# Product brief: 30 litre crop-spraying drone

**Who needs it, and why**

Rental firms hire it out to farmers and contractors whose fields are too wet, steep or tall for a tractor. Crews change every week. Units get knocks on tailgates, rough landings and a hose-down after each job, and must go out again the next morning.

**The product**

A battery-powered, folding multirotor drone that sprays crops from its own tank.

**Performance**

- Carries 30 litres (30 kg) of liquid.
- Hovers 0.13 h (about 8 minutes) with a full tank, at 9.7 kW.
- Runs at 51.8 V, to suit the depots' chargers.
- Sprays at least 16 litres a minute.
- Drops can be changed between fine mist and coarse in flight.
- Shows the liquid left to within 1 litre, because hirers are billed by it.

**Handling**

- Ready to fly with an empty tank: 50 kg at most, for two people to lift.
- Folded, it stands in a load space 1,100 long, 1,100 wide and 900 mm high.
- Folds by hand, without tools. No single failed catch may let it fold in flight.
- The battery is changed by hand.

**Hard use**

- Survives a 2 g landing with a full tank.
- Withstands pesticide, fertiliser, rain, dust, sun and hosing.
- A depot can replace any leg or rotor support without cutting or soldering leads.

**Volume and maker**

- 400 a year.
- The maker assembles light farm machinery. It has its own machine shop, and suppliers for castings, forgings, sheet, tube and wire work, extrusions, composites, plastics, rubber, printing, coatings and electronics.

**Design reasoning**

## What 30 litres asks of the airframe

I budget 39.1 kg with the battery, so 69.1 kg at take-off, or 678 N. A 2 g landing on two of four legs puts about 680 N on each. The pack holds 51.8 V × 30 Ah = 1,554 Wh. Hovering 0.13 h at 9.7 kW takes 1,261 Wh, or 81 % of it.

That power leaves little choice of rotor area. Four 1,092 mm rotors sweep 3.75 m². Ideal hover power is 678^1.5 / √(2 × 1.225 × 3.75) = 5.8 kW. At 60 % overall efficiency that is 9.7 kW.

## The main choices

| Question | Chosen | Alternative | Why it loses |
|---|---|---|---|
| Rotors | four of 1,092 mm | six of 960 mm on the same circle | two more arms at 3 kg each bring hover to 10.2 kW |
| Folding | sideways, along the frame | downward | an arm reaches 733 mm from its hinge; the front hinges are 461 mm up |
| Blades | hinged at the hub | rigid propeller | stowed, it would reach 546 mm past a rotor axis that is already 400 mm from the middle |
| Drops | spinning discs | pressure nozzles | 10 litres a minute at 2 bar becomes 0.2 bar at 3 litres |
| Level | weighing the tank | float alone | a float tells one level only |

Four rotors have a price: the aircraft can't fly on after losing one. Whether the buyer can live with that, or needs six or a parachute, I have yet to ask.

## Getting four long arms past each other

The hinges are 520 mm apart along the frame, but each rotor is 660 mm from its hinge. Folded pods must therefore pass the opposite hinge. I slope the frame 12° nose down, which sets the rear hinges 108 mm above the front ones. The fold axes lean 6° to the tail, so a folded rear arm rises 69 mm from its hinge to its rotor, and a folded front arm drops as much. They stow above and below one another.

Two extruded rails, 24 × 64 mm, carry the hinges. Their middle chamber is the cable duct.

## A hinge that stays open

Peak thrust is 340 N, so bending at the hinge is 340 × 0.66 = 224 N·m. Two short pivots, one in each ear of a milled fork, take it over 73.5 mm: 3.05 kN each, or 51 MPa on an 8 × 7.5 mm bush. The leads pass between the pivots, through the fold axis, so folding hardly pulls on them. The 50 × 46 mm carbon tube sees 340 × 556 / 3,480 = 54 MPa where it leaves its sleeve.

Little tries to fold the arm: 17 N·m of rotor torque, and 23 N·m from the 6° roll of the pod. A hooked lever holds this on an 8 mm pin, at 38 mm: 1.1 kN. Its jaw is a 5° wedge that takes up play and locks itself. A sprung 5 mm plunger is the second lock. Alone, at peak thrust, it would carry 1.9 kN at 21.5 mm. Over the 1 mm gap and half of its 4 mm engagement that bends the pin: 1,900 × 3 / 12.3 = 460 MPa, so it must be proved by test. The plunger is therefore ordered with a hardened pin that yields at 700 MPa or more, for a factor of 1.5.

## Rotors and blades

| Drive | Needed | Available |
|---|---|---|
| Rotor, hover at 2,400 rpm | 5.8 kW / (4 × 0.72) / 251 rad/s = 8.0 N·m | 8.5 N·m rated, 17 peak |
| Spray disc, 15,000 rpm, 3 L/min | 0.05 × 1,571 × 0.045² = 0.16 N·m | 0.15 rated, 0.2 peak |
| Spray disc, 5,000 rpm, 10 L/min | 0.167 × 524 × 0.045² = 0.18 N·m | 0.15 rated, 0.2 peak |
| Pump, 11 L/min at 2 bar | 37 W / 0.4 / 942 rad/s = 0.10 N·m | 0.12 N·m rated |

The motors drive directly; there is no reducer to seal. Two 6002 bearings carry each rotor's shaft; as the motors are open, they are ordered with seals on both sides (2RS).

At 3,333 rpm a 234 g blade pulls 0.234 × 0.207 × 349² = 5.9 kN. The root is 14 mm thick, and solid nylon of that thickness would have voids. So a forged aluminium spar runs from the pin into the blade. Its tang has about 62 mm² at the first pair of holes, so 95 MPa in the mean, against a yield of 276. The holes' edges see about 2.3 times that, some 220 MPa, so the spar's fatigue life, with the blade's bending, must still be worked out. The pin is held at both ends, by hub and plate.

## Spray that follows the disc, not the pressure

Each 90 mm disc has a rim speed of 71 m/s at 15,000 rpm for mist, and 24 m/s at 5,000 rpm for coarse drops. The discs hang under the rear rotors, whose wash carries the spray down. Their stalks swing up inboard for stowing.

Each disc has its own pump under the tank. At the rear hinges a rigid elbow aims the hose at the fold axis and halves the fold, so the hose bends equally each way. A coil in the tube gives slack for the stalk.

## A tank that can be weighed and lifted out

The tank holds 31.6 litres, so 30 leave 5 % of air. It stands on three load cells. The front foot hooks under its cell's head and a pin holds each rear foot, all with 1 mm of clearance so that they don't disturb the weighing.

## Power and leads

Loaded hover draws 9,700 / 51.8 = 187 A. The battery socket is rated 400 A, and 650 A for 30 s; the drives' peak is 560 A. Two 15 × 5 mm copper bars share this out. The pack slides down on guides that bear its weight; the socket floats, so its blades don't.

## What each family is made of

| Pieces | Material | Process | What it asks of the shape |
|---|---|---|---|
| Rails, cross members, pod clamps | 6063 | extruded, then machined | constant section |
| Forks, knuckles, leg sockets | 6061 | milled | corners to suit cutters |
| Latch levers | C45 | laser, bent, hardened | 2 mm cheeks |
| Arm tubes | carbon fibre | bought, drilled | clamped and riveted, not threaded |
| Skids | 6061 tube, 25 × 1.5 | bent | 56 mm bend radius |
| Blades | PPA-GF30 on 6061 spars | moulded on forgings | thin, even nylon |
| Tank | HDPE | rotomoulded | 3 mm wall, rounded edges; necks and feet welded on |
| Covers | ASA | moulded | draft, 2.5 mm wall |
| Trays, pump plate | aluminium sheet | laser; pump plate bent | flat blanks |

Motors' stators and magnets, bearings, pumps, flowmeter, load cells, pack, radars, camera and flight controller are bought.

## Building and mending it

1. Bolt rails, cross members and forks together; add clips, sockets and skids.
2. Build each arm aside with motor, controller and leads, then hinge it in.
3. Fit trays, bars and harness, then covers.
4. Hook in the tank with its pumps already on it, and test for leaks.
5. Fit propellers and battery last.

An arm's leads end in plugs and screwed lugs inside the frame, small enough to pass the rails' ports one by one. A skid comes off with its two sockets, by four bolts down through the rail, once the covers and the clamps of both braces are off.

## Check against the brief

| Target | Verdict |
|---|---|
| 30 litres | met: 31.6 |
| 9.7 kW, 0.13 h | missed at the 43 kg that the pieces add up to: 10.5 kW, 0.12 h; at the budgeted 39.1 kg it hangs on the assumed 60 % efficiency, to be measured |
| 51.8 V | met: 14 cells of 3.7 V |
| 16 L/min | to be tested; about 20 estimated |
| Mist to coarse drops | to be tested |
| Liquid within 1 litre | to be tested |
| 50 kg | met: 39.1 budgeted, about 43 by adding up the pieces |
| 1,100 × 1,100 × 900 mm folded | met: about 950 × 960 × 770 |
| Folding by hand | met, without tools: each arm has a knob sprung with 14 N at most and a lever with 0.8 N·m when shut, about 1.2 when open; but 10° from tipping in any order is missed: about 2° at worst |
| No single failed catch | to be tested; the plunger alone bends at 460 MPa at peak thrust, yield 700 or more |
| Battery by hand | met: 11.1 kg, and its handle frees both catches |
| 2 g landing | to be tested; about 140 MPa in the present front leg's bend, yield 276 |
| Chemicals and hosing | to be tested, once the stators are potted |
| Depot repair | met: leads unplug or unscrew, legs unbolt; a rear arm also needs a new hose clip |
| 400 a year | not shown: moulds and dies have to be costed over that number |

Weak spots, all still open:

- **Mass.** At 43 kg, hover takes about 10.5 kW and lasts 0.12 h, and the motors work at their full rating. Either 4 kg comes out of the pieces, and I have yet to find where, or I must ask the buyer: will these two figures do?
- **Blades.** In PA6-GF30 I estimate flutter from about 3,600 rpm when moist and hot, only 8 % above top speed. So they are moulded in PPA-GF30, a nylon that softens less. The 20 % that aircraft usually keep takes (1.2 × 3,333 / 3,600)² = 1.23 times the stiffness, or 1.3 times with the 5 % that the blade gains in mass. It is dearer, and a spin test must confirm it.
- **Disc motors.** They run over their continuous torque of 0.15 N·m, both in fine mist and at full flow. Motors rated above 0.18 N·m must replace them.
- **Motors.** They are open; varnish is the windings' only protection. The stators must be potted, and a run at 8.5 N·m must show that they stay cool enough.
- **Folding order.** With the pack out and only the rear arms folded, it is about 2° from tipping onto its nose. Crews must fold one side at a time, rear arm first, and unfold one side at a time, front arm first. The skids must reach farther forward, until it stands 10° from tipping in any order, as household appliances must; how far, and the front leg's stress then, have to be worked out.

The model that follows has neither the longer skids, the better motors nor a lower mass yet. I won't release it before skids and motors are put right, the spar's life is worked out, and plunger and blades have passed their tests; the mass and the number of rotors wait for the buyer's answers.

design.py (build123d, millimetres) builds the pieces and their assembly, and ends with product, the parts list, where each made piece names the folder of its shop programs. Its other words: bodies: what moves as one, the first standing still; joins: how the copies of a body hold; joints: a tree, each at 0 in the pose drawn; stops: copies that meet at the end of a range; followers: pushed along until they touch; springs: their two ends; cables: drawn only; order: each copy with the way it comes from, and how far; show: about six seconds of the product at work; limbs: a latch, tab or flap that bends as part of its piece; carries: the load of its use; yearly: how many are made in a year; spec: the ratings, loads, sizes and flows of such a product; drives: what moves each axis; tools: tool points with their payload; balances: it walks, flies, swims or balances. Part 1 of 6:

FILE: design.py
"""M30 crop sprayer: a folding quadrotor with a 30 litre tank, two pumps and two centrifugal atomisers."""
import math
from functools import cache

from build123d import *


# ---------------------------------------------------------------- skeleton
FRAME_Z, FRAME_PITCH = 515, 12  # middle of the frame above the floor; it slopes nose down
HINGE_X, HINGE_OUT, HINGE_LEAN = 260, 41, 6  # fold axes: along the frame, out from the rail, and their lean to the tail
ARM_ANGLE, ARM_FOLD, ARM_REACH = 51, 125, 660  # open arm from the long axis; its fold; fold axis to rotor axis
POD_ROLL = 6  # the pods are rolled on their tubes against the hinges' lean: the rear rotors' tilt then adds as much to the yaw as the front ones' takes from it
PROP_D, PROP_PITCH = 1092, 356  # 43 x 14 inches
PROP_PARKED = (-34, 16, 32, -41)
BLADE_SPLAY = {-1: 20, 1: 8}  # stowed blades lie along their arm, turned away from the frame
STALK_Z, STALK_HANG, STALK_FOLD = -68, 6, 82  # pivot under the tube; the stalk's angle at work; its swing inboard

# ---------------------------------------------------------------- screws
CLEAR = {3: 3.4, 4: 4.5, 5: 5.5, 6: 6.6}  # clearance holes
PITCH = {3: 0.5, 4: 0.7, 5: 0.8, 6: 1, 8: 1.25, 10: 1.5}
CAP_HEAD = {3: (5.5, 2.5), 4: (7, 3), 5: (8.5, 4), 6: (10, 5)}  # ISO 4762: head, key
BUTTON_HEAD = {3: (5.7, 1.65, 2), 4: (7.6, 2.2, 2.5)}  # ISO 7380: head, height, key
LOCK_NUT = {4: (7, 3.2, 5), 5: (8, 4.7, 6.2)}  # ISO 10511: flats, thread, height
THIN_NUT = {6: (10, 3.2), 10: (16, 5)}  # ISO 4035: flats, height
M3_DEPTH, M4_DEPTH = 8, 8  # of blind threads
CLINCH_HOLE = 4.2  # M3 standoffs
INSERT_D, INSERT_L, LENS_INSERT = 5, 6, (4, 3)  # heat-set inserts: M4; M3
DOWEL, DOWEL_OUT, DOWEL_TIGHT, DOWEL_FREE = (4, 10), 4, 0.02, 0.05  # ISO 2338: how far it stands out; its two holes, under and over size
RIVETS = {4: (8.4, 1.7, 4.7), 4.8: (10.1, 2, 6.3)}  # blind rivets: head, its height, and the grip that they are set in

# ---------------------------------------------------------------- frame, in its own coordinates
RAIL_OUT, RAIL_L, RAIL_W, RAIL_H = 188, 608, 24, 64
RAIL_WALL, RAIL_LAND, RAIL_WEB, RAIL_DUCT = 2, 3.2, 1.6, 26  # three chambers; the middle one is the cable duct
RAIL_IN, RAIL_Y, HINGE_Y = RAIL_OUT - RAIL_W, RAIL_OUT - RAIL_W / 2, RAIL_OUT + HINGE_OUT
FORK_BOLT = (28, 19)  # four M6 round each hinge, through the rail into two cross members
CABLE_PORT, FORK_PORT, FORK_COUNTERBORE = 25, 28, 11
FORK_DOWEL, HOSE_CHANNEL, HOSE_Z = 22, (15, 8), -5  # above and below the port; the spray line lies in the base, clear of the folded arm and under the leads
CORNER_OFF, CORNER_TURN, CORNER_SPLAY = 34.4, 115, 2.5  # its elbow there: off the fold axis; the headings of its outlet, which halves the fold, and of its inlet
CORNER_TAILS, CORNER_BORE, CORNER_BEND, CORNER_LUG, CORNER_SCREW = ((42, 12), (7.5, 8)), 6.8, 5, (17, 3), 12  # where its inlet's and outlet's tails start, and their lengths; its bore; its bend; its lug; its screw
MEMBER_H, MEMBER_T, MEMBER_HEAD, MEMBER_WEB = 54, 10, 13, 2.5
MEMBER_THREAD = (14, 9)  # depths of M6 and M4
MEMBER_X = (HINGE_X - FORK_BOLT[0], HINGE_X + FORK_BOLT[0])
TRAY_SCREW_Y, HOOD_Y, WELL_Y = 146, 84, 60  # screws of the trays and of the bus bars' hood above; of the lower covers below
TRAY_T = 2
TRAY_Z = MEMBER_H / 2 + TRAY_T

# ---------------------------------------------------------------- arm hinge; x runs out along the tube, y to the latch
TUBE_D, TUBE_WALL, TUBE_START, TUBE_PAST = 50, 2, 38, 50  # from the fold axis; past the rotor axis
FORK_TILT = FRAME_PITCH + HINGE_LEAN
FORK_BASE_T, FORK_SEAT, FORK_GAP, EAR_T = 10, 5, 68, 7
FORK_BASE = [(-55, 16, 4), (-28, 41), (53, 41), (53, -41), (-37, -41, 4)]
EAR = [(-28, -35), (-28, 8, 14), (-8, 26, 14), (24, 26, 14), (53, 2, 12), (53, -35)]
EAR_POCKETS, EAR_POCKET_DEPTH = [(-15.5, -20, 11, 12), (21.5, -20, 23, 12)], 2.5
BUSH_BORE, BUSH_OD, BUSH_L, BUSH_FLANGE, BUSH_WALL, BUSH_CH = 8, 10, 7.5, 15, 1, 0.6  # composite bush
PIVOT_SHOULDER, PIVOT_THREAD = 16, 11  # ISO 7379 8 x 16, M6
CATCH, CATCH_D, CATCH_L = (22, 38), 8, 80  # the pin that is both stop and catch
KNUCKLE_R, KNUCKLE_X, KNUCKLE_H, KNUCKLE_BOSS, BOSS_CHAMFER = 27, 34, 56, 15, 0.8
KNUCKLE_WINDOW, KNUCKLE_BORE = (8, 28, 3), (34, 6)  # the leads pass between the two pivots
SLEEVE_D, SLEEVE_END, COLLAR_D, COLLAR_X = 58, 104, 64, (57, 80)
PINCH, PINCH_BOSS = (67, -34), (41, 22)  # clamp screw; reach and half height of its boss
SLIT, SAW_D = 2, 63
ROOT_RIVET, TUBE_CHAMFER = (47, 45), 0.8  # two rivets set the tube's roll and hold it in: along the tube, and round from the latch
LEVER_AT, LEVER_LUG, LEVER_PLAY = (70, 38), 45, 0.5  # latch pivot; reach of its lug; beside each cheek
LEVER_T, LEVER_BEND, LEVER_WEB, LEVER_GRIP = 2, 3, 50, (40, 130)
HOOK = [((2, 32), 3), ((19, 28), 7), ((16, 43), 2)]  # rounds of its nose, heel and tip; the pin rides up the ramp from nose to tip
HOOK_WEDGE, HOOK_SPARE, HOOK_PLAY = 5, 4, 0.25  # degrees: the slope of its jaw, and the travel that is left when it is shut; the play on its land
LEVER_HOLE, LEVER_FIT = 10, 0.2  # reamed before hardening, so with play for the quench
ECCENTRIC, ECCENTRIC_FLANGE, ECCENTRIC_THREAD = (LEVER_HOLE - LEVER_FIT, 3, 1), (14, 12, 2.5), 13  # the lever's two pivots: journal, its length, throw; flange, its flats, thickness
SPRING_X, SPRING_SEAT, SPRING, SPRING_FREE = 47, 27.5, (1.3, 11.3, 7), 32  # it shuts the latch with 0.8 N m: wire, outside, coils
LOCK_R, LOCK_HOLE = 21.5, (5.3, 5.5)  # the second lock, an index plunger in the lower ear: off the fold axis; its holes in the knuckle
LOCK_D, LOCK_PITCH, LOCK_THREAD, LOCK_PIN, LOCK_TRAVEL, LOCK_HEX, LOCK_KNOB = 10, 1, 17, 5, 5, (13, 6), (21, 20)

# ---------------------------------------------------------------- arm clips, on the rail's outer face
CLIP_X, CLIP_SCREW, CLIP_BASE, CLIP_CORNER, CLIP_W = 68, (21.5, 25.5), (52, 62, 3.5), 5, 26
CLIP_BORE, CLIP_WALL, CLIP_BARB = 50.4, 4.4, 3.6  # the free jaw springs over the tube
CLIP_MOUTH, CLIP_TIP, CLIP_BACK = 14, 20, 2.8  # past the tube's middle: where the lead-in starts, and where the jaws end; the free jaw's back falls in by so much

# ---------------------------------------------------------------- landing gear, from the floor
SKID_D, SKID_WALL, SKID_BEND = 25, 1.5, 56  # the tube bears no tighter bend
LEG_MOUTH = {-1: (-249, 358), 1: (294, 472)}  # where the legs leave their sockets
LEG_KNEE = {-1: (-311, 124), 1: (401, 216)}
SKID_RUN = [(-281, 232, 12.5), (-177, 232, 12.5), (-88, 214, 89), (200, 214, 89), (287, 232, 12.5), (404, 232, 12.5)]
SOCKET_DEPTH, SOCKET_W, SOCKET_BOLT, SOCKET_THREAD = 46, 32, 18, 11
SOCKET_ACCESS = 9  # the bolts go down through the rail and bear on its bottom wall
SOCKET_TOP = {-1: (-36, 27), 1: (-30, 32)}  # its seat on the rail, from the hinge outward
SOCKET_EAR, SOCKET_PINCH, SOCKET_NECK = 27, [(21, 9), (21, 24)], 24
BRACE_D, BRACE_WALL, BRACE_Z = 20, 1.5, {-1: 200, 1: 250}
TEE_L, TEE_REACH, TEE_WALL, TEE_GAP, TEE_SCREW = 42, 36, 2.5, 0.6, (19.5, 16.5)

# ---------------------------------------------------------------- pod; x runs out along the tube from the rotor axis
CLAMP_X, CLAMP_D, CLAMP_FLANGE = (-44, 53), 55, (26, 30)
CLAMP_LUG, CLAMP_LUG_Z, CLAMP_LUG_END, CLAMP_STEP = 11, -36, 33, -28
CLAMP_SCREW_X, CLAMP_SCREW_Z = (-35, -6, 23), -31
CLAMP_WINDOWS, CLAMP_WINDOW_H = ((-30, -8), (6, 29)), 34
HOSE_PORT, TUBE_PORT = (41, 14, 24), (37, 22, 26)  # place, length, width; the tube's is larger, so that the hose never lies on cut carbon
LAMP_SCREW_X, CLAMP_RIVET_X = 46, -1
PEDESTAL = [(-44, 27), (-26, 27, 7), (-19, 36, 4), (30, 36, 4), (53, 20, 3)]
MOTOR_SCREWS = [(x, y) for x in (-12, 22) for y in (-31.5, 31.5)]
MOTOR_DOWELS = [(5, y) for x, y in MOTOR_SCREWS[:2]]
BASE_D, BASE_Z, BASE_VENTS, BASE_THREAD = 116, (45, 50), (48, 12), 10
CARRIER_D, CARRIER_HOLES = 70, (25.5, 12)
BEARING, BEARING_Z, BEARING_RINGS = (15, 32, 9), (41, 67), (20.4, 21)  # two 6002
BASE_POCKET = [(-66, 22, 7), (-23, 22, 3), (-19, 26.5, 7), (33, 26.5, 7), (48, 17, 7)]  # open toward the speed controller
LEAD_HOLE = (-44, 12, 26)  # for the phase leads
STATOR_D, STATOR_Z, STATOR_SLOTS, COIL_OVER = 111, (56, 74), 36, 4
MAGNET_Z, MAGNETS, AIR_GAP = (55, 75), 40, 0.5
BELL_D, YOKE_T, YOKE_Z = 120, 1.5, (52, 79)
BELL_TOP, BELL_RIM, BELL_ROOF, BELL_SPIGOT, BELL_HUB = 91, 89, 86.5, 76, (24, 81)
VENTS, VENT_Z, VENT_D, VENT_AT = 20, (80.5, 86.5), 18, 62.5
SHAFT_HEAD, SHAFT_THREAD, END_WASHER = (20, 3), 13, (6.4, 18, 1.6)
SHAFT_NECK, SHAFT_RELIEF = 14.5, 1.5  # the grinding wheel runs out in two reliefs
JOURNAL_OVER, SEAT_UNDER = 0.005, 0.005  # the shaft is k5 in its bearings, and their seats are K7
SHAFT_OVER, SPIGOT_OVER = 0.035, 0.09  # the shaft in the cap, and the cap in its yoke
HUB_L, HUB_W, HUB_Z, HUB_STOP, HUB_SCREW = 110, 36, 100, (21.5, 106), (15, 10)
BLADE_X, ROOT_D, ROOT_T, ROOT_L = 40, 36, 14, 28
ROOT_BUSH, ROOT_BUSH_OVER = (10.1, 13), 0.04  # pressed into the spar's eye: bore, outside
BLADE_WASHER, BLADE_WAVE, HUB_PLATE_T = (10.5, 30, 1), (10.5, 21, 1.5), 4  # the wave washer, as fitted, sets the blade's friction
BLADE_PIN, PIN_HEAD, PIN_OVER, PIN_PLAY, PIN_SPIGOT, PIN_THREAD = 10, (14, 2.5), 0.035, 0.08, 2, 10  # pressed into the hub from below; its other end lies in the plate
BLADE_Z = HUB_Z + BLADE_WASHER[2] + ROOT_T / 2
HUB_PLATE_Z = 2 * BLADE_Z - HUB_Z + BLADE_WAVE[2]
# radius, leading edge, trailing edge, thickness, share of the full twist
BLADE_ROWS = [(49, 16.5, -16.5, 12.8, 0), (64, 17.5, -18.5, 13.4, 0.03), (78, 19.5, -24, 12.4, 0.2), (95, 22.5, -35, 10.4, 0.45), (125, 27, -52, 8.2, 0.7), (165, 30, -58, 6.9, 0.86), (230, 29, -55, 6.7, 1),
              (310, 26, -48, 6.5, 1.1), (390, 22, -39, 5.4, 1.15), (460, 17, -31, 3.9, 1.15), (515, 10, -24, 2.5, 1.1), (546, -1, -19, 1.8, 1)]
# share of the chord; share of the thickness there in the airfoil, and in the neck. The airfoil is thick in front, which keeps its mass near its lift
BLADE_SWELL = [(0, 0, 0), (0.05, 0.66, 0.57), (0.13, 0.94, 0.87), (0.25, 1, 1), (0.5, 0.74, 0.98), (0.75, 0.2, 0.85), (0.92, 0.04, 0.55), (1, 0, 0)]
ROOT_FLAT, ROOT_END, ROOT_GATE = 16, 3, 17.5  # the root's faces are flat so far from the pivot; then it thins to this and runs out in the neck; the flat at its back, where its gate is cut off
BLADE_EDGE, BLADE_DROOP = 1, 22
SPAR_EYE, SPAR_CORNER, SPAR_DRAFT, SPAR_BEVEL = (27, 11), 1.5, 5, 0.6
# the spar's tang at the blade's first rows: its edges as shares of the way from the leading edge, and its thickness
SPAR_ROWS = [(0.11, 0.89, 6), (0.1, 0.86, 4), (0.09, 0.76, 3), (0.08, 0.55, 3), (0.08, 0.43, 2.5), (0.14, 0.35, 2.5)]
KEY_D, KEY_HOLES = 5, [(30, 7), (30, -5), (43, 10), (43, -3), (56, 12), (56, -1), (70, 13), (70, 1), (85, 8), (102, 9)]  # the nylon runs through the tang
ESC_X, ESC_W, ESC_Z, ESC_WALL = (-197, -44.5), 56, (25, 39, 60), 3
ESC_SCREWS = [(x, y) for x in (-192, -82) for y in (-23, 23)]
ESC_SIDE_X, ESC_SIDE_Z, ESC_LUG, ESC_LIP = (-163, -108), 35, (14, 37, 31.5), (-176, -96, 31)
ESC_ROOM, ESC_PORT = (-186, -88, 20.5, 51), (-135, 36, 16)
PORT_CORNER, PORT_GROMMET = 6, (2, 8, 0.6, 0.1)  # in the tray's and the tube's port: its flange, its depth under that, its bead, and its grip on port and leads
POWER_D, PHASE_D, MOTOR_D, SIGNAL_D, FEED_D, THIN_D = 6, 5, 4, 3.5, 3.5, 2.5  # leads
PORT_LEADS = {"signal": (-13.5, 1.5, SIGNAL_D), "plus": (-7, -3, POWER_D), "minus": (1, 3, POWER_D), "atomiser": (10, 3, MOTOR_D), "lamp": (12, -3, THIN_D)}  # its holes
TRAY_GAP_X, TRAY_DRAINS = -62, [(x, y) for x in (-178, -100) for y in (-20, 20)]  # the floor ends short of the motor's lead hole, which drains past it
FINS, FIN_START, FIN_PITCH, FIN_GAP, FIN_ROOT, FIN_TIP = 8, -180, 6.5, 3, 53.5, 1
SHIELD_X, SHIELD_Z, SHIELD_SEAM = -76, 57, (5, 0.4)  # the seam on both flanks: its cutter and depth
STRAP_X, STRAP_T, STRAP_TAB, STRAP_SCREW_Y, STRAP_WINDOW = (-170, -101), 1.5, 24, 33, (34, 10)
LENS_D, LENS_NOSE, LENS_WALL, LENS_CHUTE = 54, (38, 20), 2, (22, 12, -41)
LENS_FLUTES, LENS_FLUTE = (-5, 0, 5), (5, 0.5)  # down the face of its chute: their round and depth
LAMP_LEAD = (-14, 10)  # where its lead is soldered
LAMP_BOARD_D, BOARD_T, LENS_TAB = 49, 1.6, (10, 19.6, 12)  # tab: width, inner face, length

# ---------------------------------------------------------------- atomiser; from the stalk's pivot
BRACKET_X, BRACKET_IN, BRACKET_WALL, BRACKET_ROOF, BRACKET_SCREWS = (-27, 32), 16.45, 3.5, 5, [(x, y) for x in (-22, 3) for y in (-6.2, 6.2)]
GUARD_X, GUARD_Z = 54, (23, 8)
STALK_SECTION = [(17, 0), (16.5, 9), (11, 15)]
STALK_HEAD_R, STALK_LOBE, STALK_TOP, STALK_WALL = 17, (27, 4), -18, 2.4
FLARE_Z, FLARE_D = (-116, -141, -151), 62
STALK_SCREW_R, STALK_WASHER = 25, (5.3, 15, 1.2)
PIPE_X, PIPE_D, PIPE_BORE, PIPE_Z = 28, 12.5, 7, (-46, -104, -114)
HOUSING_D, HOUSING_Z, HOUSING_FOOT = (58, 55), (-168, -193, -198), 45
SPIN_MOTOR, SPIN_SHAFT, SPIN_SCREW_Y, SPIN_SEAL = (38, -175, -143), 8, 14, (16, 5)
MOTOR_ROOM, SHAFT_HOLE = SPIN_MOTOR[0] + 4, SPIN_SHAFT + 2
SPIN_SCREW_Z, SPIN_THREAD, PORT_THREAD = -194.5, 9, 8
SPIN_SPIGOT, SPIGOT_PLAY, SPIN_DOG = 6, 0.01, (2, 0.1)  # the disc runs true on this, g6 in H7; two flats as far apart drive it: their depth in its hub, and their play
INLET_X, INLET_W, INLET_Z, INLET_END, PASSAGE, CROSS_PASSAGE, OUTLET_X = 37, 14, (-164, -181, -188), 48, 6, 6.8, 13.5
HOUSING_BORE = 8  # inlet and outlet, on either side of the cross passage; wider than the fittings, for the line turns two square corners there
DISC_D, DISC_TOP, DISC_Z, DISC_WALL, DISC_COLLAR = 90, 72, (-201, -211), 2, (50, 2.5)
DISC_HUB, HUB_PROUD, HUB_GROOVE = 12, 0.5, (1.5, 0.7)  # moulded in: it stands out of the plastic at both ends, and is knurled and grooved
DISC_WELL, DISC_VANES, VANE_T = (20, -208), 24, 1.4  # its opening and the floor under it; the vanes round that floor

UP = (Align.CENTER, Align.CENTER, Align.MIN)
DOWN = (Align.CENTER, Align.CENTER, Align.MAX)
SIDES = (-1, 1)

# ---------------------------------------------------------------- tank, in the frame's coordinates
TANK_WALL, TANK_EDGE, TANK_SEAM, RECESS_EDGE = 3, 9, 3, 6
TANK_LEDGE = 44  # underside of the shoulders that overhang the rails
TANK_TOP = [  # facets of the upper body, by three points each
    ((-139, 212, 44), (60, 212, 44), (60, 209, 160)),  # flank
    ((-27, 206, 178), (134, 207, 150), (100, 20, 191)),  # roof
    ((-224, 84, 136), (-80, 208, 160), (-40, 74, 207)),  # front shoulder
    ((-224, 84, 131), (-142, 204, 44), (-86, 205, 157)),  # cheek
    ((-229, 70, 44), (-146, 196, 44), (-228, 69, 130)),  # behind the nose cover's edge
    ((120, 211, 60), (138, 209, 147), (160, 172, 143)),  # rear corner
]
TANK_CROWN = [((-229, 44), (-227, 130)), ((-228, 128), (-214, 160)), ((-214, 160), (-42, 206)), ((98, 188), (162, 136)), ((158.5, 138), (119.5, -46))]
TANK_BELLY = [((-100, 159, 44), (60, 159, 44), (60, 158, -130)), ((-178, 125, 44), (-124, 159, 44), (-176, 124, -130))]  # 5 clear of the rails
TANK_KEEL = [((-180, 44), (-177, -130)), ((-170, -146), (6, -112)), ((6, -112), (120, -53)), ((158, 138), (119, -46))]
TANK_PANEL, PANEL_SLOPE = ((-78, -27), -46, 157), 60  # the label panel on each flank: its span, top and floor; the draft of its edge. It is open below, so that it draws
TANK_FLUTES, TANK_FLUTE = (-80, 0, 80), (20, 8)  # they keep the rear wall from bulging onto the pack: radius, depth
FILLER_AT, FILLER_TILT = (38, -98, 185), (9, 10)  # on the roof; its lean to the left and to the tail
FILLER_BOSS, FILLER_D = (170, 150, 13), 124  # foot, top, height; the opening
NECK_D, NECK_H, NECK_RELIEF, NECK_PITCH, SUMP_PITCH = 140, 20, 7, 3, 2
NECK_FLANGE, NECK_UNDERCUT, NECK_SPIGOT = 2, 2.5, (2, 2.5)  # the spigot centres it for welding: wall, length
CAP_D, CAP_H, CAP_WALL, CAP_GRIPS, CAP_DISH = 168, 28, 3, 10, (52, 30, 6.5)
SEAT_L, SEAT_H, SEAT_SCREW = 50, 27, 19.5
CELL_AT = [(-212.5, 0, TRAY_Z), (91, -RAIL_Y, RAIL_H / 2), (91, RAIL_Y, RAIL_H / 2)]  # the front one is on a bracket behind a cross member
FRONT_SEAT, HEEL_T, HEEL_SCREW_Z = (19, 3), 8, 20.5  # that bracket: its reach behind the cell, and its underside; its heel on the member
CELL, CELL_SPIGOT, CELL_COLLAR = (19, 10), (12, 1, 8), (17, 5)  # load cell: body; its thread in the seat; collar
CELL_NECK, CELL_HEAD, CELL_RISE, HOLD_GAP = 7, (16, 2.5), 20, 1  # the feet catch under its head, so far below it that they never touch in weighing
CELL_LEAD_X, CELL_LEAD_HOLE, LEAD_SLEEVE = 2.3, 5, (3, 30, 9)  # its lead leaves downward in a sleeve: bore, length, top
FOOT_D, FOOT_H, FOOT_SOCKET, FOOT_CONE, FOOT_WELD = 28, 16, 13, 4, {-1: 24, 1: 22}  # the front foot bears most, and is welded on a wider face
FOOT_BORE, FOOT_LEAD_IN, FOOT_SLOT = 18.5, 2, (-5, 2)  # play for the tank's scatter and growth; the front foot's slot: where its lips start, and its end
TANK_PIN, TANK_PIN_Y = (5, 25, 6), 7.5  # a detent pin through each rear foot: size, grip, tip; off the middle
STEP_X, NOTCH_W, RECESS_DRAFT = 46, 48, 4  # recesses for the rear feet, and for the front one
SUMP_X, SUMP_D, SUMP_NECK, SUMP_CAP = -118, 48, (62, 15), (68, 18)
SUMP_RING, SUMP_PLATE = (52, 3), (59, 4)  # the O-ring; the flange of the plate that squeezes it
FLOAT_AT, FLOAT_D, GROMMET = (-140, 80), 20, (15, 25, 2)  # hole; the grommet's bore, flange and its thickness
BLEED_AT, BLEED_HOLE, BLEED_GROMMET, BLEED_JET = (17, 56), 12, (8, 16, 2), (30, 1.2)  # each pump is bled into the tank's ramp: place, hole, grommet; height and bore of the jet
BLEED_HOSE, BLEED_BOSS, BLEED_SOCKET, BLEED_REACH, BLEED_Z = (6, 4), 10, 10, 14, 22  # its hose; the push-in sockets for that; the elbow's: its reach, and how far off the tank
PLATE_BOSS, BOSS_FLOOR, PLATE_T, PLATE_BEND = (20, 8), 1, 2, 3
PLATE_SPAN, PLATE_W = (-84, 100), 130  # each way from the keel's corner; half width
PLATE_BOSSES = [(-22, 112), (91, 112)]
PUMP_X, PUMP_D, PUMP_Y, PUMP_SCREWS = -66, 48, (62, 92, 142), (100, 122)
METER_X, METER_W, METER_H, METER_SCREW = (28, 80), 104, 20, (54, 70)
BOX_X, BOX, BOX_SCREW, TANK_PLUG = -32, (36, 40, 20), 9, (18, 30)  # all the tank's leads end in one box with one plug
PLUG_THREAD = (14, 1, 7)  # size, pitch, length
HOSE_D, BARB_D, BARB_L, HOSE_CLIP = 12, 9, 12, (13.2, 6)

# ---------------------------------------------------------------- battery, from the floor
PACK_X, PACK_W, PACK_Z, PACK_LID = (132, 216), 250, (364, 638), 26
PACK_GROOVE, PACK_PLUG, LID_SCREW = (156, 192, 12), (246, 40), (6, 11)  # the screws at the lid's rear corners: in from its edges, and their recess
SOCKET_X, SOCKET_BLADES, SOCKET_PIN = 233, (-32, -25, -18, -11, 11, 18, 25, 32), (8, 18, 5)  # its pilot pin meets the pack first: size, height, point
GUIDE_Z, GUIDE_WALL, GUIDE_SCREW = (486, 614), 3, 21
GUIDE_RIB, GUIDE_RAMPS = 32.75, ((8, 22), (5, 14))  # its outer ribs; the lead-ins at its top, across and along the frame: each by so much in so much
PAWL, PAWL_OUT, PAWL_TRAVEL = (20, 14, 12), 5, 5.5  # the pack's two catches: width, length, height; how far they stand into the guides

# ---------------------------------------------------------------- covers, in the frame's coordinates
COVER_WALL = 2.5  # they shed spray; a wall and a foam strip close the nose toward the tank, and the lower ones drain
NOSE_RIM = RAIL_H / 2
NOSE_ROWS = [(-468, 54, (52, 44), (48, 60), (40, 76)), (-418, 118, (116, 46), (104, 66), (52, 105)), (-360, 162, (159, 53), (125, 80), (56, 123)),
             (-290, 182, (179, 64), (136, 93), (60, 132)), (-220, 186, (184, 66), (142, 95), (64, 136)), (-140, 187, (185, 58), (144, 90), (66, 136))]
NOSE_TIP, NOSE_LAND = ((-462, 32), (-459, 82)), -461  # a narrow upright land where the two front covers meet
NOSE_EDGE = [(-235, 71), (-143, 210), (-60, 210)]  # where the tank stands
NOSE_SEAL = (5, 4.5)  # foam between the tray and the nose cover's rear wall, squeezed by a third: width, free height
NOSE_BOSSES = [(x, side * y) for x, y in ((-405, 82), (-208, 150)) for side in SIDES]
BOSS_D = 9
RADAR_AT, RADAR_D, RADAR_H, RADAR_SCREW, RADAR_RIBS = (-391, 0, 128), 76, 81, 24, (6, 12, 0.9)
CHIN_ROWS = [(-468, 54, (48, -15), (40, -36), (24, -46)), (-418, 118, (106, -22), (86, -45), (56, -58)), (-360, 162, (140, -28), (112, -56), (76, -70)),
             (-290, 182, (155, -33), (128, -63), (90, -77)), (-220, 186, (156, -33), (132, -63), (94, -78)), (-180, 186, (156, -33), (132, -62), (94, -77))]
CHIN_ENDS = [((-462, 32), (-440, -22)), ((-440, -22), (-410, -60)), ((-198, -33), (-201, -60))]
CAMERA_AT, CAMERA_PAD, CAMERA_SCREW = (-400, 0, -72), (40, 64), 15
DRAIN_AT, DRAIN_D = (-412, 26), 4  # beside the camera, at the lowest point
WHIP_AT, WHIP_PAD = (-333, -84, -78), (20, 20)
TAIL_RIM = 3
TAIL_ROWS = [(156, 187, (185, 66), (158, 78), (68, 90)), (209, 187, (184, 73), (150, 90), (66, 104)), (265, 186, (183, 60), (143, 78), (60, 101)),
             (328, 179, (177, 37), (126, 53), (54, 73)), (372, 147, (145, 17), (106, 28), (48, 49)), (411, 72, (70, 9), (56, 15), (30, 22))]
TAIL_TIP, TAIL_LAND = ((406, 3), (397, 33)), 405  # a narrow upright land where the two rear covers meet
TAIL_FRONT = ((164, 32), (173, 74))
TAIL_BOSSES = [(x, side * y) for x, y in ((214, 152), (320, 28)) for side in SIDES]
MAST_AT, MAST_D, ANTENNA = (258, 128, 657), 57, (44, 48)  # from the floor
TUB_ROWS = [(218, 187, (156, -33), (132, -52), (94, -62)), (265, 186, (156, -33), (132, -52), (94, -62)), (328, 179, (152, -33), (128, -52), (90, -62)),
            (372, 147, (127, -31), (106, -51), (70, -60)), (411, 72, (61, -30), (50, -48), (30, -57))]
TUB_END = ((406, 3), (386, -56))
REAR_RADAR_AT, REAR_RADAR = (352, 0, -65), (30, 60, 92)

# ---------------------------------------------------------------- electrics, in the frame's coordinates
FRONT_TRAY = [(-425, 88, 8), (-360, 146, 30), (-312, 161, 20), (-168, 161, 1), (-228, 70, 10)]
REAR_TRAY = [(230, 134, 3), (205, 138, 4), (205, 161, 4), (306, 161, 20), (329, 90, 10)]
TRAY_PORT = (HINGE_X, 128, 38, 56)  # the leads drop between the cross members
TRAY_WINDOWS = [(-345, 0, 34, 60), (-330, -100, 50, 66)]  # for lightness
PILOT_AT, PILOT, PILOT_SCREW = (-345, 0), (96, 62, 22), (40, 24)  # flight controller
PILOT_PLUGS, PILOT_PLUG_Z, PILOT_PLUG_L = (-12, 0, 12), 9, 5
RECEIVER_AT, RECEIVER, RECEIVER_SCREW = (-338, 116), (52, 32, 14), 18
HUB_AT, HUB_BOARD, HUB_HOLE, STANDOFF_H = (-276, 0), (68, 140), (13, 64), 6
HUB_PORTS = {"supply": (-21, 54), "pilot": (0, 6), "tank": (15, -53), "front cell": (-1, -53), "left cell": (-17, -53), "right cell": (-22, -38)}  # its sockets, which all open upward
BAR_X, BAR, BAR_SCREW, BAR_TAP, BAR_FEED, INSULATOR = (274, 298), (15, 150, 5), 64, 46, 24, (14, 10)
FUSE_AT, FUSE, FUSE_SCREW = (253, -70), (26, 36, 24), 12  # under the rear tray
STRAP_GAUGE, STRAP_WASHER = 4, (6.1, 11.8, 1.6)  # the socket's copper straps; the spring washers of their screws
HOOD_X, HOOD_W, HOOD_Z, HOOD_WALL, HOOD_NOTCH, HOOD_PILLAR = (250, 313), 184, (36, 53, 62), 2, (269, 41), (12.5, 2.5)  # over the bus bars: its barrier's foot, its skirts', its top
LUG, FEED_LUG = (12, 5.3, 1, 24, 7), (12, 6.4, 0.8, 21.5, 4.9)  # ring: outside, hole, thickness, length; barrel
# So that an arm comes off, its leads end inside the frame, in plugs and lugs that pass the rails' ports
ARM_PLUG, ARM_PLUG_Z, PLUG_CLIP = (12.5, 56), 6.75, (8, 8, 5)  # a front arm's two lie on a cross member; their clips: height, width, hole
SIGNAL_PLUG, SIGNAL_PLUG_AT = (9, 30), (17, 92, -5)  # a rear arm's, between the rear cross members
PHASE_PLUG, PHASE_PLUG_X, LAMP_PLUG, LAMP_PLUG_X = (28, 22, 9), -86, (7, 24), 5
SPIN_FUSE, SPIN_FUSE_AT = (9, 30), (-95, -9, -2)  # in each rear tube, where the atomiser's lead starts
SPIN_PLUG, SPIN_PLUG_AT, SPIN_PLUG_SLOPE = (13, 34), (38, -28, 0), 45
HOSE_COIL = (16, (140, 500), 2)  # the spray hose lies in a loose coil in the tube, which gives the 50 that the stalk's fold takes: radius, span, turns


# ================================================================ helpers
def sin(angle):
    return math.sin(math.radians(angle))


def cos(angle):
    return math.cos(math.radians(angle))


def tan(angle):
    return math.tan(math.radians(angle))


def polar(r, angle):
    return r * cos(angle), r * sin(angle)


def turn(point, angle):
    return point[0] * cos(angle) - point[1] * sin(angle), point[0] * sin(angle) + point[1] * cos(angle)


def at(place, x=0, y=0, z=0):
    """A point given in a place's own coordinates."""
    return (place * Pos(x, y, z)).position


def way_of(place, way=(0, 0, 1)):
    return at(place, *way) - at(place)


def facing(point, way):
    """The place of a screw or nut whose head looks along way."""
    return Plane(point, z_dir=way).location


def window(x, y, length, width):
    return [(x + a * length / 2, y + b * width / 2) for a, b in ((-1, -1), (1, -1), (1, 1), (-1, 1))]


def ring_of(r, count, start=0):
    return [polar(r, start + 360 * k / count) for k in range(count)]


def corners(x, y):
    return [(a * x, b * y) for a in SIDES for b in SIDES]


def both_sides(half):
    """A closed outline from its half on the +y side."""
    return [*half, *[(p[0], -p[1], *p[2:]) for p in reversed(half) if p[1]]]


def outline(points, radius=0):
    """A face through points (x, y) or (x, y, corner radius)."""
    if sum(a[0] * b[1] - b[0] * a[1] for a, b in zip(points, [*points[1:], points[0]])) < 0:
        points = points[::-1]
    face = Face(Wire.make_polygon([(p[0], p[1], 0) for p in points]))
    for p in points:
        if r := p[2] if len(p) > 2 else radius:
            face = face.fillet_2d(r, [face.vertices().sort_by_distance((p[0], p[1], 0))[0]])
    return face


def belt(rounds):
    """The face inside a belt that runs anticlockwise round circles (centre, radius)."""
    spans = []
    for (a, ra), (b, rb) in zip(rounds, [*rounds[1:], rounds[0]]):
        a, b = Vector(a), Vector(b)
        out = (b - a).normalized().rotate(Axis.Z, -math.degrees(math.acos((ra - rb) / (b - a).length)))
        spans.append(Edge.make_line(a + out * ra, b + out * rb))
    arcs = [Edge.make_tangent_arc(span @ 1, span % 1, onward @ 0) for span, onward in zip(spans, [*spans[1:], spans[0]])]
    return Face(Wire([*spans, *arcs]))


def prism(plane, points, start, end, radius=0, mode=Mode.ADD, taper=0):
    """Extrudes an outline on a plane between two offsets along its normal."""
    extrude(plane.offset(start) * outline(points, radius), amount=abs(end - start), dir=plane.z_dir * (1 if end > start else -1), taper=taper, mode=mode)


def turned(profile, mode=Mode.ADD):
    """Revolves a half section of points (r, z) or (r, z, corner radius) about Z."""
    revolve(Plane.XZ * outline(profile), Axis.Z, mode=mode)


def slab(x, y, z, mode=Mode.ADD):
    """A box between pairs of coordinates."""
    with Locations((sum(x) / 2, sum(y) / 2, sum(z) / 2)):
        Box(abs(x[1] - x[0]), abs(y[1] - y[0]), abs(z[1] - z[0]), mode=mode)


def posts(places, way, d, length, end_d=None, mode=Mode.ADD):
    """Round or tapered posts that start at places and run along way."""
    with Locations(*[Plane(p, z_dir=way) for p in places]):
        if end_d is None:
            Cylinder(d / 2, length, align=UP, mode=mode)
        else:
            Cone(d / 2, end_d / 2, length, align=UP, mode=mode)


def holes(places, way, d, depth, end_d=None):
    posts(places, way, d, depth, end_d, Mode.SUBTRACT)


def tapped(places, way, d, depth):
    """Blind threads, with the tap drill two pitches deeper."""
    holes(places, way, d, depth)
    holes(places, way, d - PITCH[d], depth + 2 * PITCH[d])


def in_order(shapes):
    return sorted(shapes, key=lambda shape: [round(v, 1) for v in shape.center()])


def level(points, z):
    return [(x, y, z) for x, y in points]


def facet(a, b, c, inside):
    """The plane through three points, facing away from a point inside the body."""
    a, normal = Vector(a), (Vector(b) - Vector(a)).cross(Vector(c) - Vector(a))
    return Plane(a, z_dir=normal if normal.dot(a - Vector(inside)) > 0 else -normal)


def hewn(facets, inside, inset):
    """A convex body, symmetric in y, under facets of three points each."""
    with BuildPart() as block:
        Box(1200, 1200, 1200)
        for points in facets:
            for side in SIDES:
                split(bisect_by=facet(*[(x, side * y, z) for x, y, z in points], inside).offset(-inset), keep=Keep.BOTTOM)
    return block.part


def across(a, b):
    """A facet that runs straight across the body, through two points (x, z)."""
    return (a[0], 0, a[1]), (b[0], 0, b[1]), (b[0], 100, b[1])


def creased(rows, rim, inset):
    """A cover's body, smooth along x and creased across. Each row is x, the half width at the rim, and creases (y, z) up to the crown.
    With an inset it is the room inside, which reaches 2 past the rim."""
    way = 1 if rows[0][-1][1] > rim else -1
    lines = [[Vector(x, w, rim), *[Vector(x, y, z) for y, z in creases], Vector(x, 0, creases[-1][1])] for x, w, *creases in rows]
    wires = []
    for k, line in enumerate(lines):
        before, after, planes = lines[max(k - 1, 0)], lines[min(k + 1, len(lines) - 1)], []
        for i, (a, b) in enumerate(zip(line, line[1:])):
            normal = (b - a).cross(after[i] + after[i + 1] - before[i] - before[i + 1]).normalized() * way
            planes.append((normal.Y, normal.Z, normal.Y * a.Y + normal.Z * a.Z - inset))
        planes.insert(0, (0, 1, rim - way * 2 * bool(inset)))
        half = [((c * e - b * f) / (a * e - b * d), (a * f - c * d) / (a * e - b * d)) for (a, b, c), (d, e, f) in zip(planes, planes[1:])]
        wires.append(Wire.make_polygon([(line[0].X, y, z) for y, z in [*half, *[(-y, z) for y, z in reversed(half)]]]))
    return Solid.make_loft(wires)


O, X, Y, Z = Vector(0, 0, 0), Vector(1, 0, 0), Vector(0, 1, 0), Vector(0, 0, 1)
FRAME = Pos(0, 0, FRAME_Z) * Rot(0, -FRAME_PITCH, 0)
PLUMB = Rot(0, FRAME_PITCH, 0)  # upright, as seen from the frame
SIDE_VIEW = Plane((0, 0, 0), x_dir=(1, 0, 0), z_dir=(0, -1, 0))  # x and z; offsets run toward -y
END_VIEW = Plane.YZ  # y and z; offsets run toward +x


# ================================================================ standard parts
def socket_head(d, top, key, depth):
    with BuildSketch(Plane.XY.offset(top)) as hexagon:
        RegularPolygon(key / 2, 6, major_radius=False)
    extrude(hexagon.sketch, amount=-depth, mode=Mode.SUBTRACT)


def shank(d, length):
    turned([(0, 0), (d / 2, 0), (d / 2, 0.12 * d - length), (0.38 * d, -length), (0, -length)])


@cache
def make_cap_screw(d, length):
    """ISO 4762."""
    head, key = CAP_HEAD[d]
    with BuildPart() as screw:
        turned([(0, 0), (head / 2, 0), (head / 2, 0.9 * d), (0.45 * head, d), (0, d)])
        socket_head(d, d, key, 0.55 * d)
        shank(d, length)
    return screw.part


@cache
def make_button_screw(d, length):
    """ISO 7380."""
    head, high, key = BUTTON_HEAD[d]
    with BuildPart() as screw:
        turned([(0, 0), (head / 2, 0), (head / 2, 0.15 * high), (0.44 * head, 0.5 * high), (0.22 * head, high), (0, high)])
        socket_head(d, high, key, 0.6 * high)
        shank(d, length)
    return screw.part


@cache
def make_lock_nut(d):
    """ISO 10511."""
    flats, thread, high = LOCK_NUT[d]
    with BuildPart() as nut:
        with BuildSketch():
            RegularPolygon(flats / 2, 6, major_radius=False)
        extrude(amount=thread)
        posts([(0, 0, thread)], Z, 0.94 * flats, high - thread, 0.8 * flats)
        holes([O], Z, d, high)
    return nut.part


@cache
def make_thin_nut(d):
    """ISO 4035."""
    flats, high = THIN_NUT[d]
    with BuildPart() as nut:
        with BuildSketch():
            RegularPolygon(flats / 2, 6, major_radius=False)
            Circle(d / 2, mode=Mode.SUBTRACT)
        extrude(amount=high)
    return nut.part


@cache
def make_ring(bore, outside, thickness, start=0):
    """Washers, inserts, standoffs, sleeves, hose clips and bearing rings."""
    with BuildPart() as ring:
        posts([(0, 0, start)], Z, outside, thickness)
        holes([(0, 0, start)], Z, bore, thickness)
    return ring.part


def make_pivot_screw():
    """ISO 7379 shoulder screw."""
    r, top = BUSH_BORE / 2, PIVOT_SHOULDER + 5.5
    with BuildPart() as screw:
        turned([(0, top), (6, top), (6.5, top - 0.5), (6.5, PIVOT_SHOULDER), (r, PIVOT_SHOULDER), (r, 0.25), (r - 0.25, 0), (2.3, 0), (2.3, -2.6),
                (3, -2.6), (3, 0.6 - PIVOT_THREAD), (2.4, -PIVOT_THREAD), (0, -PIVOT_THREAD)])
        socket_head(6, top, 4, 3.3)
    return screw.part


def make_hinge_bush():
    lead = BUSH_CH * math.tan(math.radians(20))
    with BuildPart() as bush:
        with Locations((0, 0, BUSH_WALL - BUSH_L)):
            Cylinder(BUSH_OD / 2, BUSH_L, align=(Align.CENTER, Align.CENTER, Align.MIN))
        chamfer(bush.edges().filter_by(GeomType.CIRCLE).sort_by(Axis.Z)[0], BUSH_CH, lead, reference=bush.faces().filter_by(GeomType.CYLINDER)[0])
        Cylinder(BUSH_FLANGE / 2, BUSH_WALL, align=(Align.CENTER, Align.CENTER, Align.MIN))
        Cylinder(BUSH_BORE / 2, 3 * BUSH_L, mode=Mode.SUBTRACT)
        fillet(bush.edges().filter_by(GeomType.CIRCLE).group_by(Axis.Z)[-1].sort_by(SortBy.RADIUS)[0], 0.9 * BUSH_WALL)  # the bend
        with Locations((0, -BUSH_FLANGE / 2, 0)):
            Box(0.1 + 0.008 * BUSH_OD, BUSH_FLANGE, 3 * BUSH_L, mode=Mode.SUBTRACT)  # the joint
    return bush.part


def make_port_bush():
    """Keeps the leads off the edge of a rail's port."""
    r, bore = CABLE_PORT / 2 - 0.05, CABLE_PORT / 2 - 1.25
    with BuildPart() as bush:
        turned([(bore, 1.2, 0.6), (r + 1.3, 1.2), (r + 1.3, 0), (r, 0), (r, -RAIL_WALL), (r + 0.45, -RAIL_WALL - 0.2), (r - 0.4, -5.5), (bore, -5.5)])
        with Locations((0, 0, -0.4)):
            with PolarLocations(r, 6):
                Box(6, 2.3, 6, align=DOWN, mode=Mode.SUBTRACT)  # between its fingers
    return bush.part


@cache
def make_dowel(d, length):
    """ISO 2338."""
    with BuildPart() as pin:
        Cylinder(d / 2, length, align=UP)
        chamfer(pin.edges().filter_by(GeomType.CIRCLE), d / 10)
    return pin.part


@cache
def make_blind_rivet(d):
    """As it is set, with what stays of its mandrel."""
    (head, high, grip), r = RIVETS[d], d / 2
    with BuildPart() as rivet:
        turned([(0, 0.3 * high), (0.3 * d, 0.3 * high), (0.3 * d, high), (0.32 * head, 0.8 * high), (head / 2, 0.35 * high), (head / 2, 0), (r, 0), (r, -grip),
                (0.73 * d, -grip - 0.3 * d, 0.2 * d), (0.46 * d, -grip - 1.4 * d, 0.2 * d), (0, -grip - 1.4 * d)])
    return rivet.part


def make_lock_body():
    """An index plunger's body; its spring, 5 to 14 N, is inside it."""
    with BuildPart() as body:
        Cylinder(LOCK_D / 2, LOCK_THREAD, align=DOWN)
        chamfer(body.edges().group_by(Axis.Z)[0], 0.6 * LOCK_PITCH)
        with BuildSketch():
            RegularPolygon(LOCK_HEX[0] / 2, 6, major_radius=False)
        extrude(amount=LOCK_HEX[1])
        Cylinder(LOCK_PIN / 2 + 0.03, 4 * LOCK_THREAD, mode=Mode.SUBTRACT)
    return body.part


def make_lock_plunger():
    low, tip, pin, r, high = LOCK_HEX[1] + 0.3, -LOCK_THREAD - LOCK_TRAVEL, LOCK_PIN / 2, LOCK_KNOB[0] / 2, LOCK_KNOB[1]
    with BuildPart() as plunger:
        turned([(0, tip), (pin - 0.4, tip), (pin, tip + 0.4), (pin, low), (0.62 * r, low), (0.62 * r, low + 0.35 * high, 4), (r, low + 0.55 * high, 2), (r, low + high, 6), (0, low + high)])
    return plunger.part


def make_passage_plug():
    """ISO 4026 M8 x 6."""
    with BuildPart() as plug:
        shank(8, 6)
        socket_head(8, 0, 4, 3)
    return plug.part


# ================================================================ frame
GUIDE_X = (PACK_GROOVE[0] + PACK_GROOVE[1]) / 2
GUIDE_ON_RAIL = Pos(GUIDE_X / cos(FRAME_PITCH), 0, 0) * PLUMB  # where the guide's middle line crosses the rail's

def rail_section():
    with BuildSketch() as section:
        RectangleRounded(RAIL_W, RAIL_H, 1.5)
        RectangleRounded(RAIL_W - 2 * RAIL_WALL, RAIL_DUCT, 1, mode=Mode.SUBTRACT)
        low, high = RAIL_DUCT / 2 + RAIL_WEB, RAIL_H / 2 - RAIL_LAND
        with Locations(*[(0, side * (low + high) / 2) for side in SIDES]):
            RectangleRounded(RAIL_W - 2 * RAIL_LAND, high - low, 1, mode=Mode.SUBTRACT)
    return section.sketch


RAIL_BOLTS = [(end * HINGE_X + x, -RAIL_W / 2, z) for end in SIDES for x, z in corners(*FORK_BOLT)]
RAIL_PORTS = [(end * HINGE_X, -RAIL_W / 2, 0) for end in SIDES]
RAIL_DOWELS = [(x, y, side * FORK_DOWEL) for x, y, _ in RAIL_PORTS for side in SIDES]
RAIL_THREADS = [*[(end * CLIP_X + x, -RAIL_W / 2, z) for end in SIDES for x, z in corners(*CLIP_SCREW)], *[at(GUIDE_ON_RAIL, 0, -RAIL_W / 2, side * GUIDE_SCREW) for side in SIDES]]
RAIL_LEG_BOLTS = [(end * HINGE_X + side * SOCKET_BOLT, 0, RAIL_H / 2) for end in SIDES for side in SIDES]
RAIL_SEAT_THREADS, RAIL_LEAD = [(CELL_AT[1][0] + side * SEAT_SCREW, 0, RAIL_H / 2) for side in SIDES], (CELL_AT[1][0] + CELL_LEAD_X, 0, RAIL_H / 2)


def make_side_rail():
    with BuildPart() as rail:
        extrude(END_VIEW * rail_section(), amount=RAIL_L / 2, both=True)
        holes(RAIL_BOLTS, Y, CLEAR[6], RAIL_W)
        holes(RAIL_PORTS, Y, CABLE_PORT, RAIL_W)
        holes(RAIL_DOWELS, Y, DOWEL[0] + DOWEL_FREE, RAIL_W)
        holes(RAIL_THREADS, Y, 3, RAIL_W)
        holes(RAIL_LEG_BOLTS, -Z, CLEAR[5], RAIL_H)
        holes(RAIL_LEG_BOLTS, -Z, SOCKET_ACCESS, RAIL_H - RAIL_LAND)
        holes(RAIL_SEAT_THREADS, -Z, 3, RAIL_LAND)
        holes([RAIL_LEAD], -Z, CELL_LEAD_HOLE, RAIL_H / 2)
    return rail.part


def member_section():
    t, web, h, neck = MEMBER_T / 2, MEMBER_WEB / 2, MEMBER_H / 2, MEMBER_H / 2 - MEMBER_HEAD
    quarter = [(t, h, 0.8), (t, neck, 1), (web, neck - 3, 2)]
    half = [*quarter, *[(x, -z, r) for x, z, r in reversed(quarter)]]
    return outline([*half, *[(-x, z, r) for x, z, r in reversed(half)]])


PLUG_CLIP_Y = 0.225 * ARM_PLUG[1]  # the clips hold the frame's half of each plug by its boot
PLUG_CLIP_HOLES = [(MEMBER_WEB / 2, y, z) for y, z in corners(PLUG_CLIP_Y, ARM_PLUG_Z)]


def make_cross_member():
    with BuildPart() as member:
        extrude(SIDE_VIEW * member_section(), amount=RAIL_IN, both=True)
        for side in SIDES:
            tapped([(0, side * RAIL_IN, z * FORK_BOLT[1]) for z in SIDES], -side * Y, 6, MEMBER_THREAD[0])
        tapped([(0, side * y, MEMBER_H / 2) for y in (TRAY_SCREW_Y, HOOD_Y) for side in SIDES], -Z, 4, MEMBER_THREAD[1])
        holes([(-MEMBER_T / 2, 0, side * HEEL_SCREW_Z) for side in SIDES], X, 5, MEMBER_T)  # for the front load cell's bracket
        tapped([(0, side * WELL_Y, -MEMBER_H / 2) for side in SIDES], Z, 4, MEMBER_THREAD[1])
        holes(PLUG_CLIP_HOLES, -X, PLUG_CLIP[2], MEMBER_WEB)
    return member.part


FORK_BOLTS = [turn(p, FORK_TILT) for p in corners(*FORK_BOLT)]
FORK_DOWELS = [turn((0, side * FORK_DOWEL), FORK_TILT) for side in SIDES]
EAR_Z = FORK_GAP / 2 + EAR_T
CORNER_X, CORNER_SEAT = HOSE_Z * tan(FORK_TILT) + CORNER_OFF * tan(CORNER_TURN - 90), CORNER_OFF + FORK_BASE_T - HINGE_OUT  # the elbow aims at the fold axis; its lug lies on the base
CHANNEL = [(*turn(p, FORK_TILT), 6.5) for p in window(CORNER_X + BARB_D / 2 + 0.5 - EAR_Z, HOSE_Z, 2 * EAR_Z, HOSE_CHANNEL[0])]
CORNER_THREAD = turn((CORNER_X + CORNER_SCREW, HOSE_Z), FORK_TILT)
CATCH_IN_FORK = turn((CATCH[0], -CATCH[1]), ARM_ANGLE)


@cache
def make_right_fork():
    """Its origin is the middle of the hinge; y points away from the rail."""
    front = FORK_BASE_T - HINGE_OUT
    with BuildPart() as fork:
        prism(SIDE_VIEW, FORK_BASE, -front, HINGE_OUT)
        for side in SIDES:
            prism(Plane.XY, EAR, side * FORK_GAP / 2, side * EAR_Z)
            for pocket in EAR_POCKETS:
                prism(Plane.XY, window(*pocket), side * EAR_Z, side * (EAR_Z - EAR_POCKET_DEPTH), 4.5, Mode.SUBTRACT)
            holes([(*CATCH_IN_FORK, side * EAR_Z)], -side * Z, CATCH_D + 1, 1, CATCH_D - 1)  # lead-in
        prism(SIDE_VIEW, CHANNEL, -front, HOSE_CHANNEL[1] - front, mode=Mode.SUBTRACT)
        holes([(0, -LOCK_R, EAR_Z)], -Z, LOCK_D, 2 * EAR_Z)  # in both ears: the front forks are fitted upside down
        holes([(0, 0, EAR_Z)], -Z, BUSH_OD, 2 * EAR_Z)
        holes([(*CATCH_IN_FORK, EAR_Z)], -Z, CATCH_D - DOWEL_TIGHT, 2 * EAR_Z)
        holes([(x, front, z) for x, z in FORK_DOWELS], -Y, DOWEL[0] - DOWEL_TIGHT, FORK_BASE_T)
        holes([(x, front, z) for x, z in FORK_BOLTS], -Y, CLEAR[6], FORK_BASE_T)
        holes([(x, front, z) for x, z in FORK_BOLTS], -Y, FORK_COUNTERBORE, FORK_BASE_T - FORK_SEAT)
        holes([(0, front, 0)], -Y, FORK_PORT, FORK_BASE_T)
        holes([(CORNER_THREAD[0], front, CORNER_THREAD[1])], -Y, 4, FORK_BASE_T)
    return fork.part


def make_left_fork():
    return mirror(make_right_fork(), Plane.XZ)


CORNER_WAYS = [Vector(polar(1, heading)) for heading in (180 - CORNER_SPLAY, CORNER_TURN)]


def make_hinge_elbow():
    """It turns the spray line at a rear hinge, so that the hose bends by half the fold each way, at three diameters."""
    r, (end, thick) = BARB_D / 2, CORNER_LUG
    barbs = [way * (sum(tail) - 4) for way, tail in zip(CORNER_WAYS, CORNER_TAILS)]
    with BuildLine() as centre:
        FilletPolyline(barbs[0], O, barbs[1], radius=CORNER_BEND)
    inlet = Plane(barbs[0], z_dir=CORNER_WAYS[0])
    with BuildPart() as elbow:
        with BuildSketch(inlet):
            Circle(r)
        sweep(path=centre.wire())
        prism(Plane.XY, [(-4, 0), (r - 0.2, 0), (r - 0.2, CORNER_SEAT), (end, CORNER_SEAT), (end, CORNER_SEAT + thick), (-4, CORNER_SEAT + thick)], 0.5 - r, r - 0.5)
        with BuildSketch(inlet):
            Circle(CORNER_BORE / 2)
        sweep(path=centre.wire(), mode=Mode.SUBTRACT)
        for barb, way in zip(barbs, CORNER_WAYS):
            posts([barb], way, BARB_D + 0.8, 4, BARB_D - 0.4)
            holes([barb], way, CORNER_BORE, 4)
        holes([(CORNER_SCREW, 0, 0)], Y, CLEAR[4], 2 * BARB_D)
    return elbow.part


KNUCKLE_TOP = FORK_GAP / 2 - BUSH_WALL - 0.05
PIVOT_SEAT = EAR_Z + 0.1 - PIVOT_SHOULDER
KNUCKLE_SAW = (60, -(TUBE_D / 2 - 2 + SAW_D / 2))  # where the slitting saw stops
LOCK_HOLES = [polar(LOCK_R, 90 + ARM_ANGLE + fold) for fold in (0, ARM_FOLD)]  # the arm is locked open, and folded
ECCENTRIC_AT = (LEVER_AT[0], LEVER_AT[1] - ECCENTRIC[2])
RIVET_WAYS = [Vector(0, *polar(1, side * ROOT_RIVET[1])) for side in SIDES]
ROOT_RIVETS = [ROOT_RIVET[0] * X + way * SLEEVE_D / 2 for way in RIVET_WAYS]
# the jaw is an arc about a point beside the pivot; the throat lies one degree past the lever's stop
HOOK_SPAN = LEVER_AT[0] - CATCH[0]
JAW_CENTRE = Vector(CATCH) + polar(HOOK_SPAN, HOOK_WEDGE)
THROAT = JAW_CENTRE - polar(HOOK_SPAN, HOOK_WEDGE + HOOK_SPARE + 1)
NOTCH_Y, STOP_X = THROAT.Y - CATCH_D / 2, (CATCH[0] + CATCH_D / 2 + KNUCKLE_X) / 2
# off the pin, the lever's notch lands on the heads of two screws
LEVER_STOP = (STOP_X, LEVER_AT[1] + (NOTCH_Y + CAP_HEAD[3][0] / 2 - LEVER_AT[1] + (LEVER_AT[0] - STOP_X) * sin(HOOK_SPARE)) / cos(HOOK_SPARE))
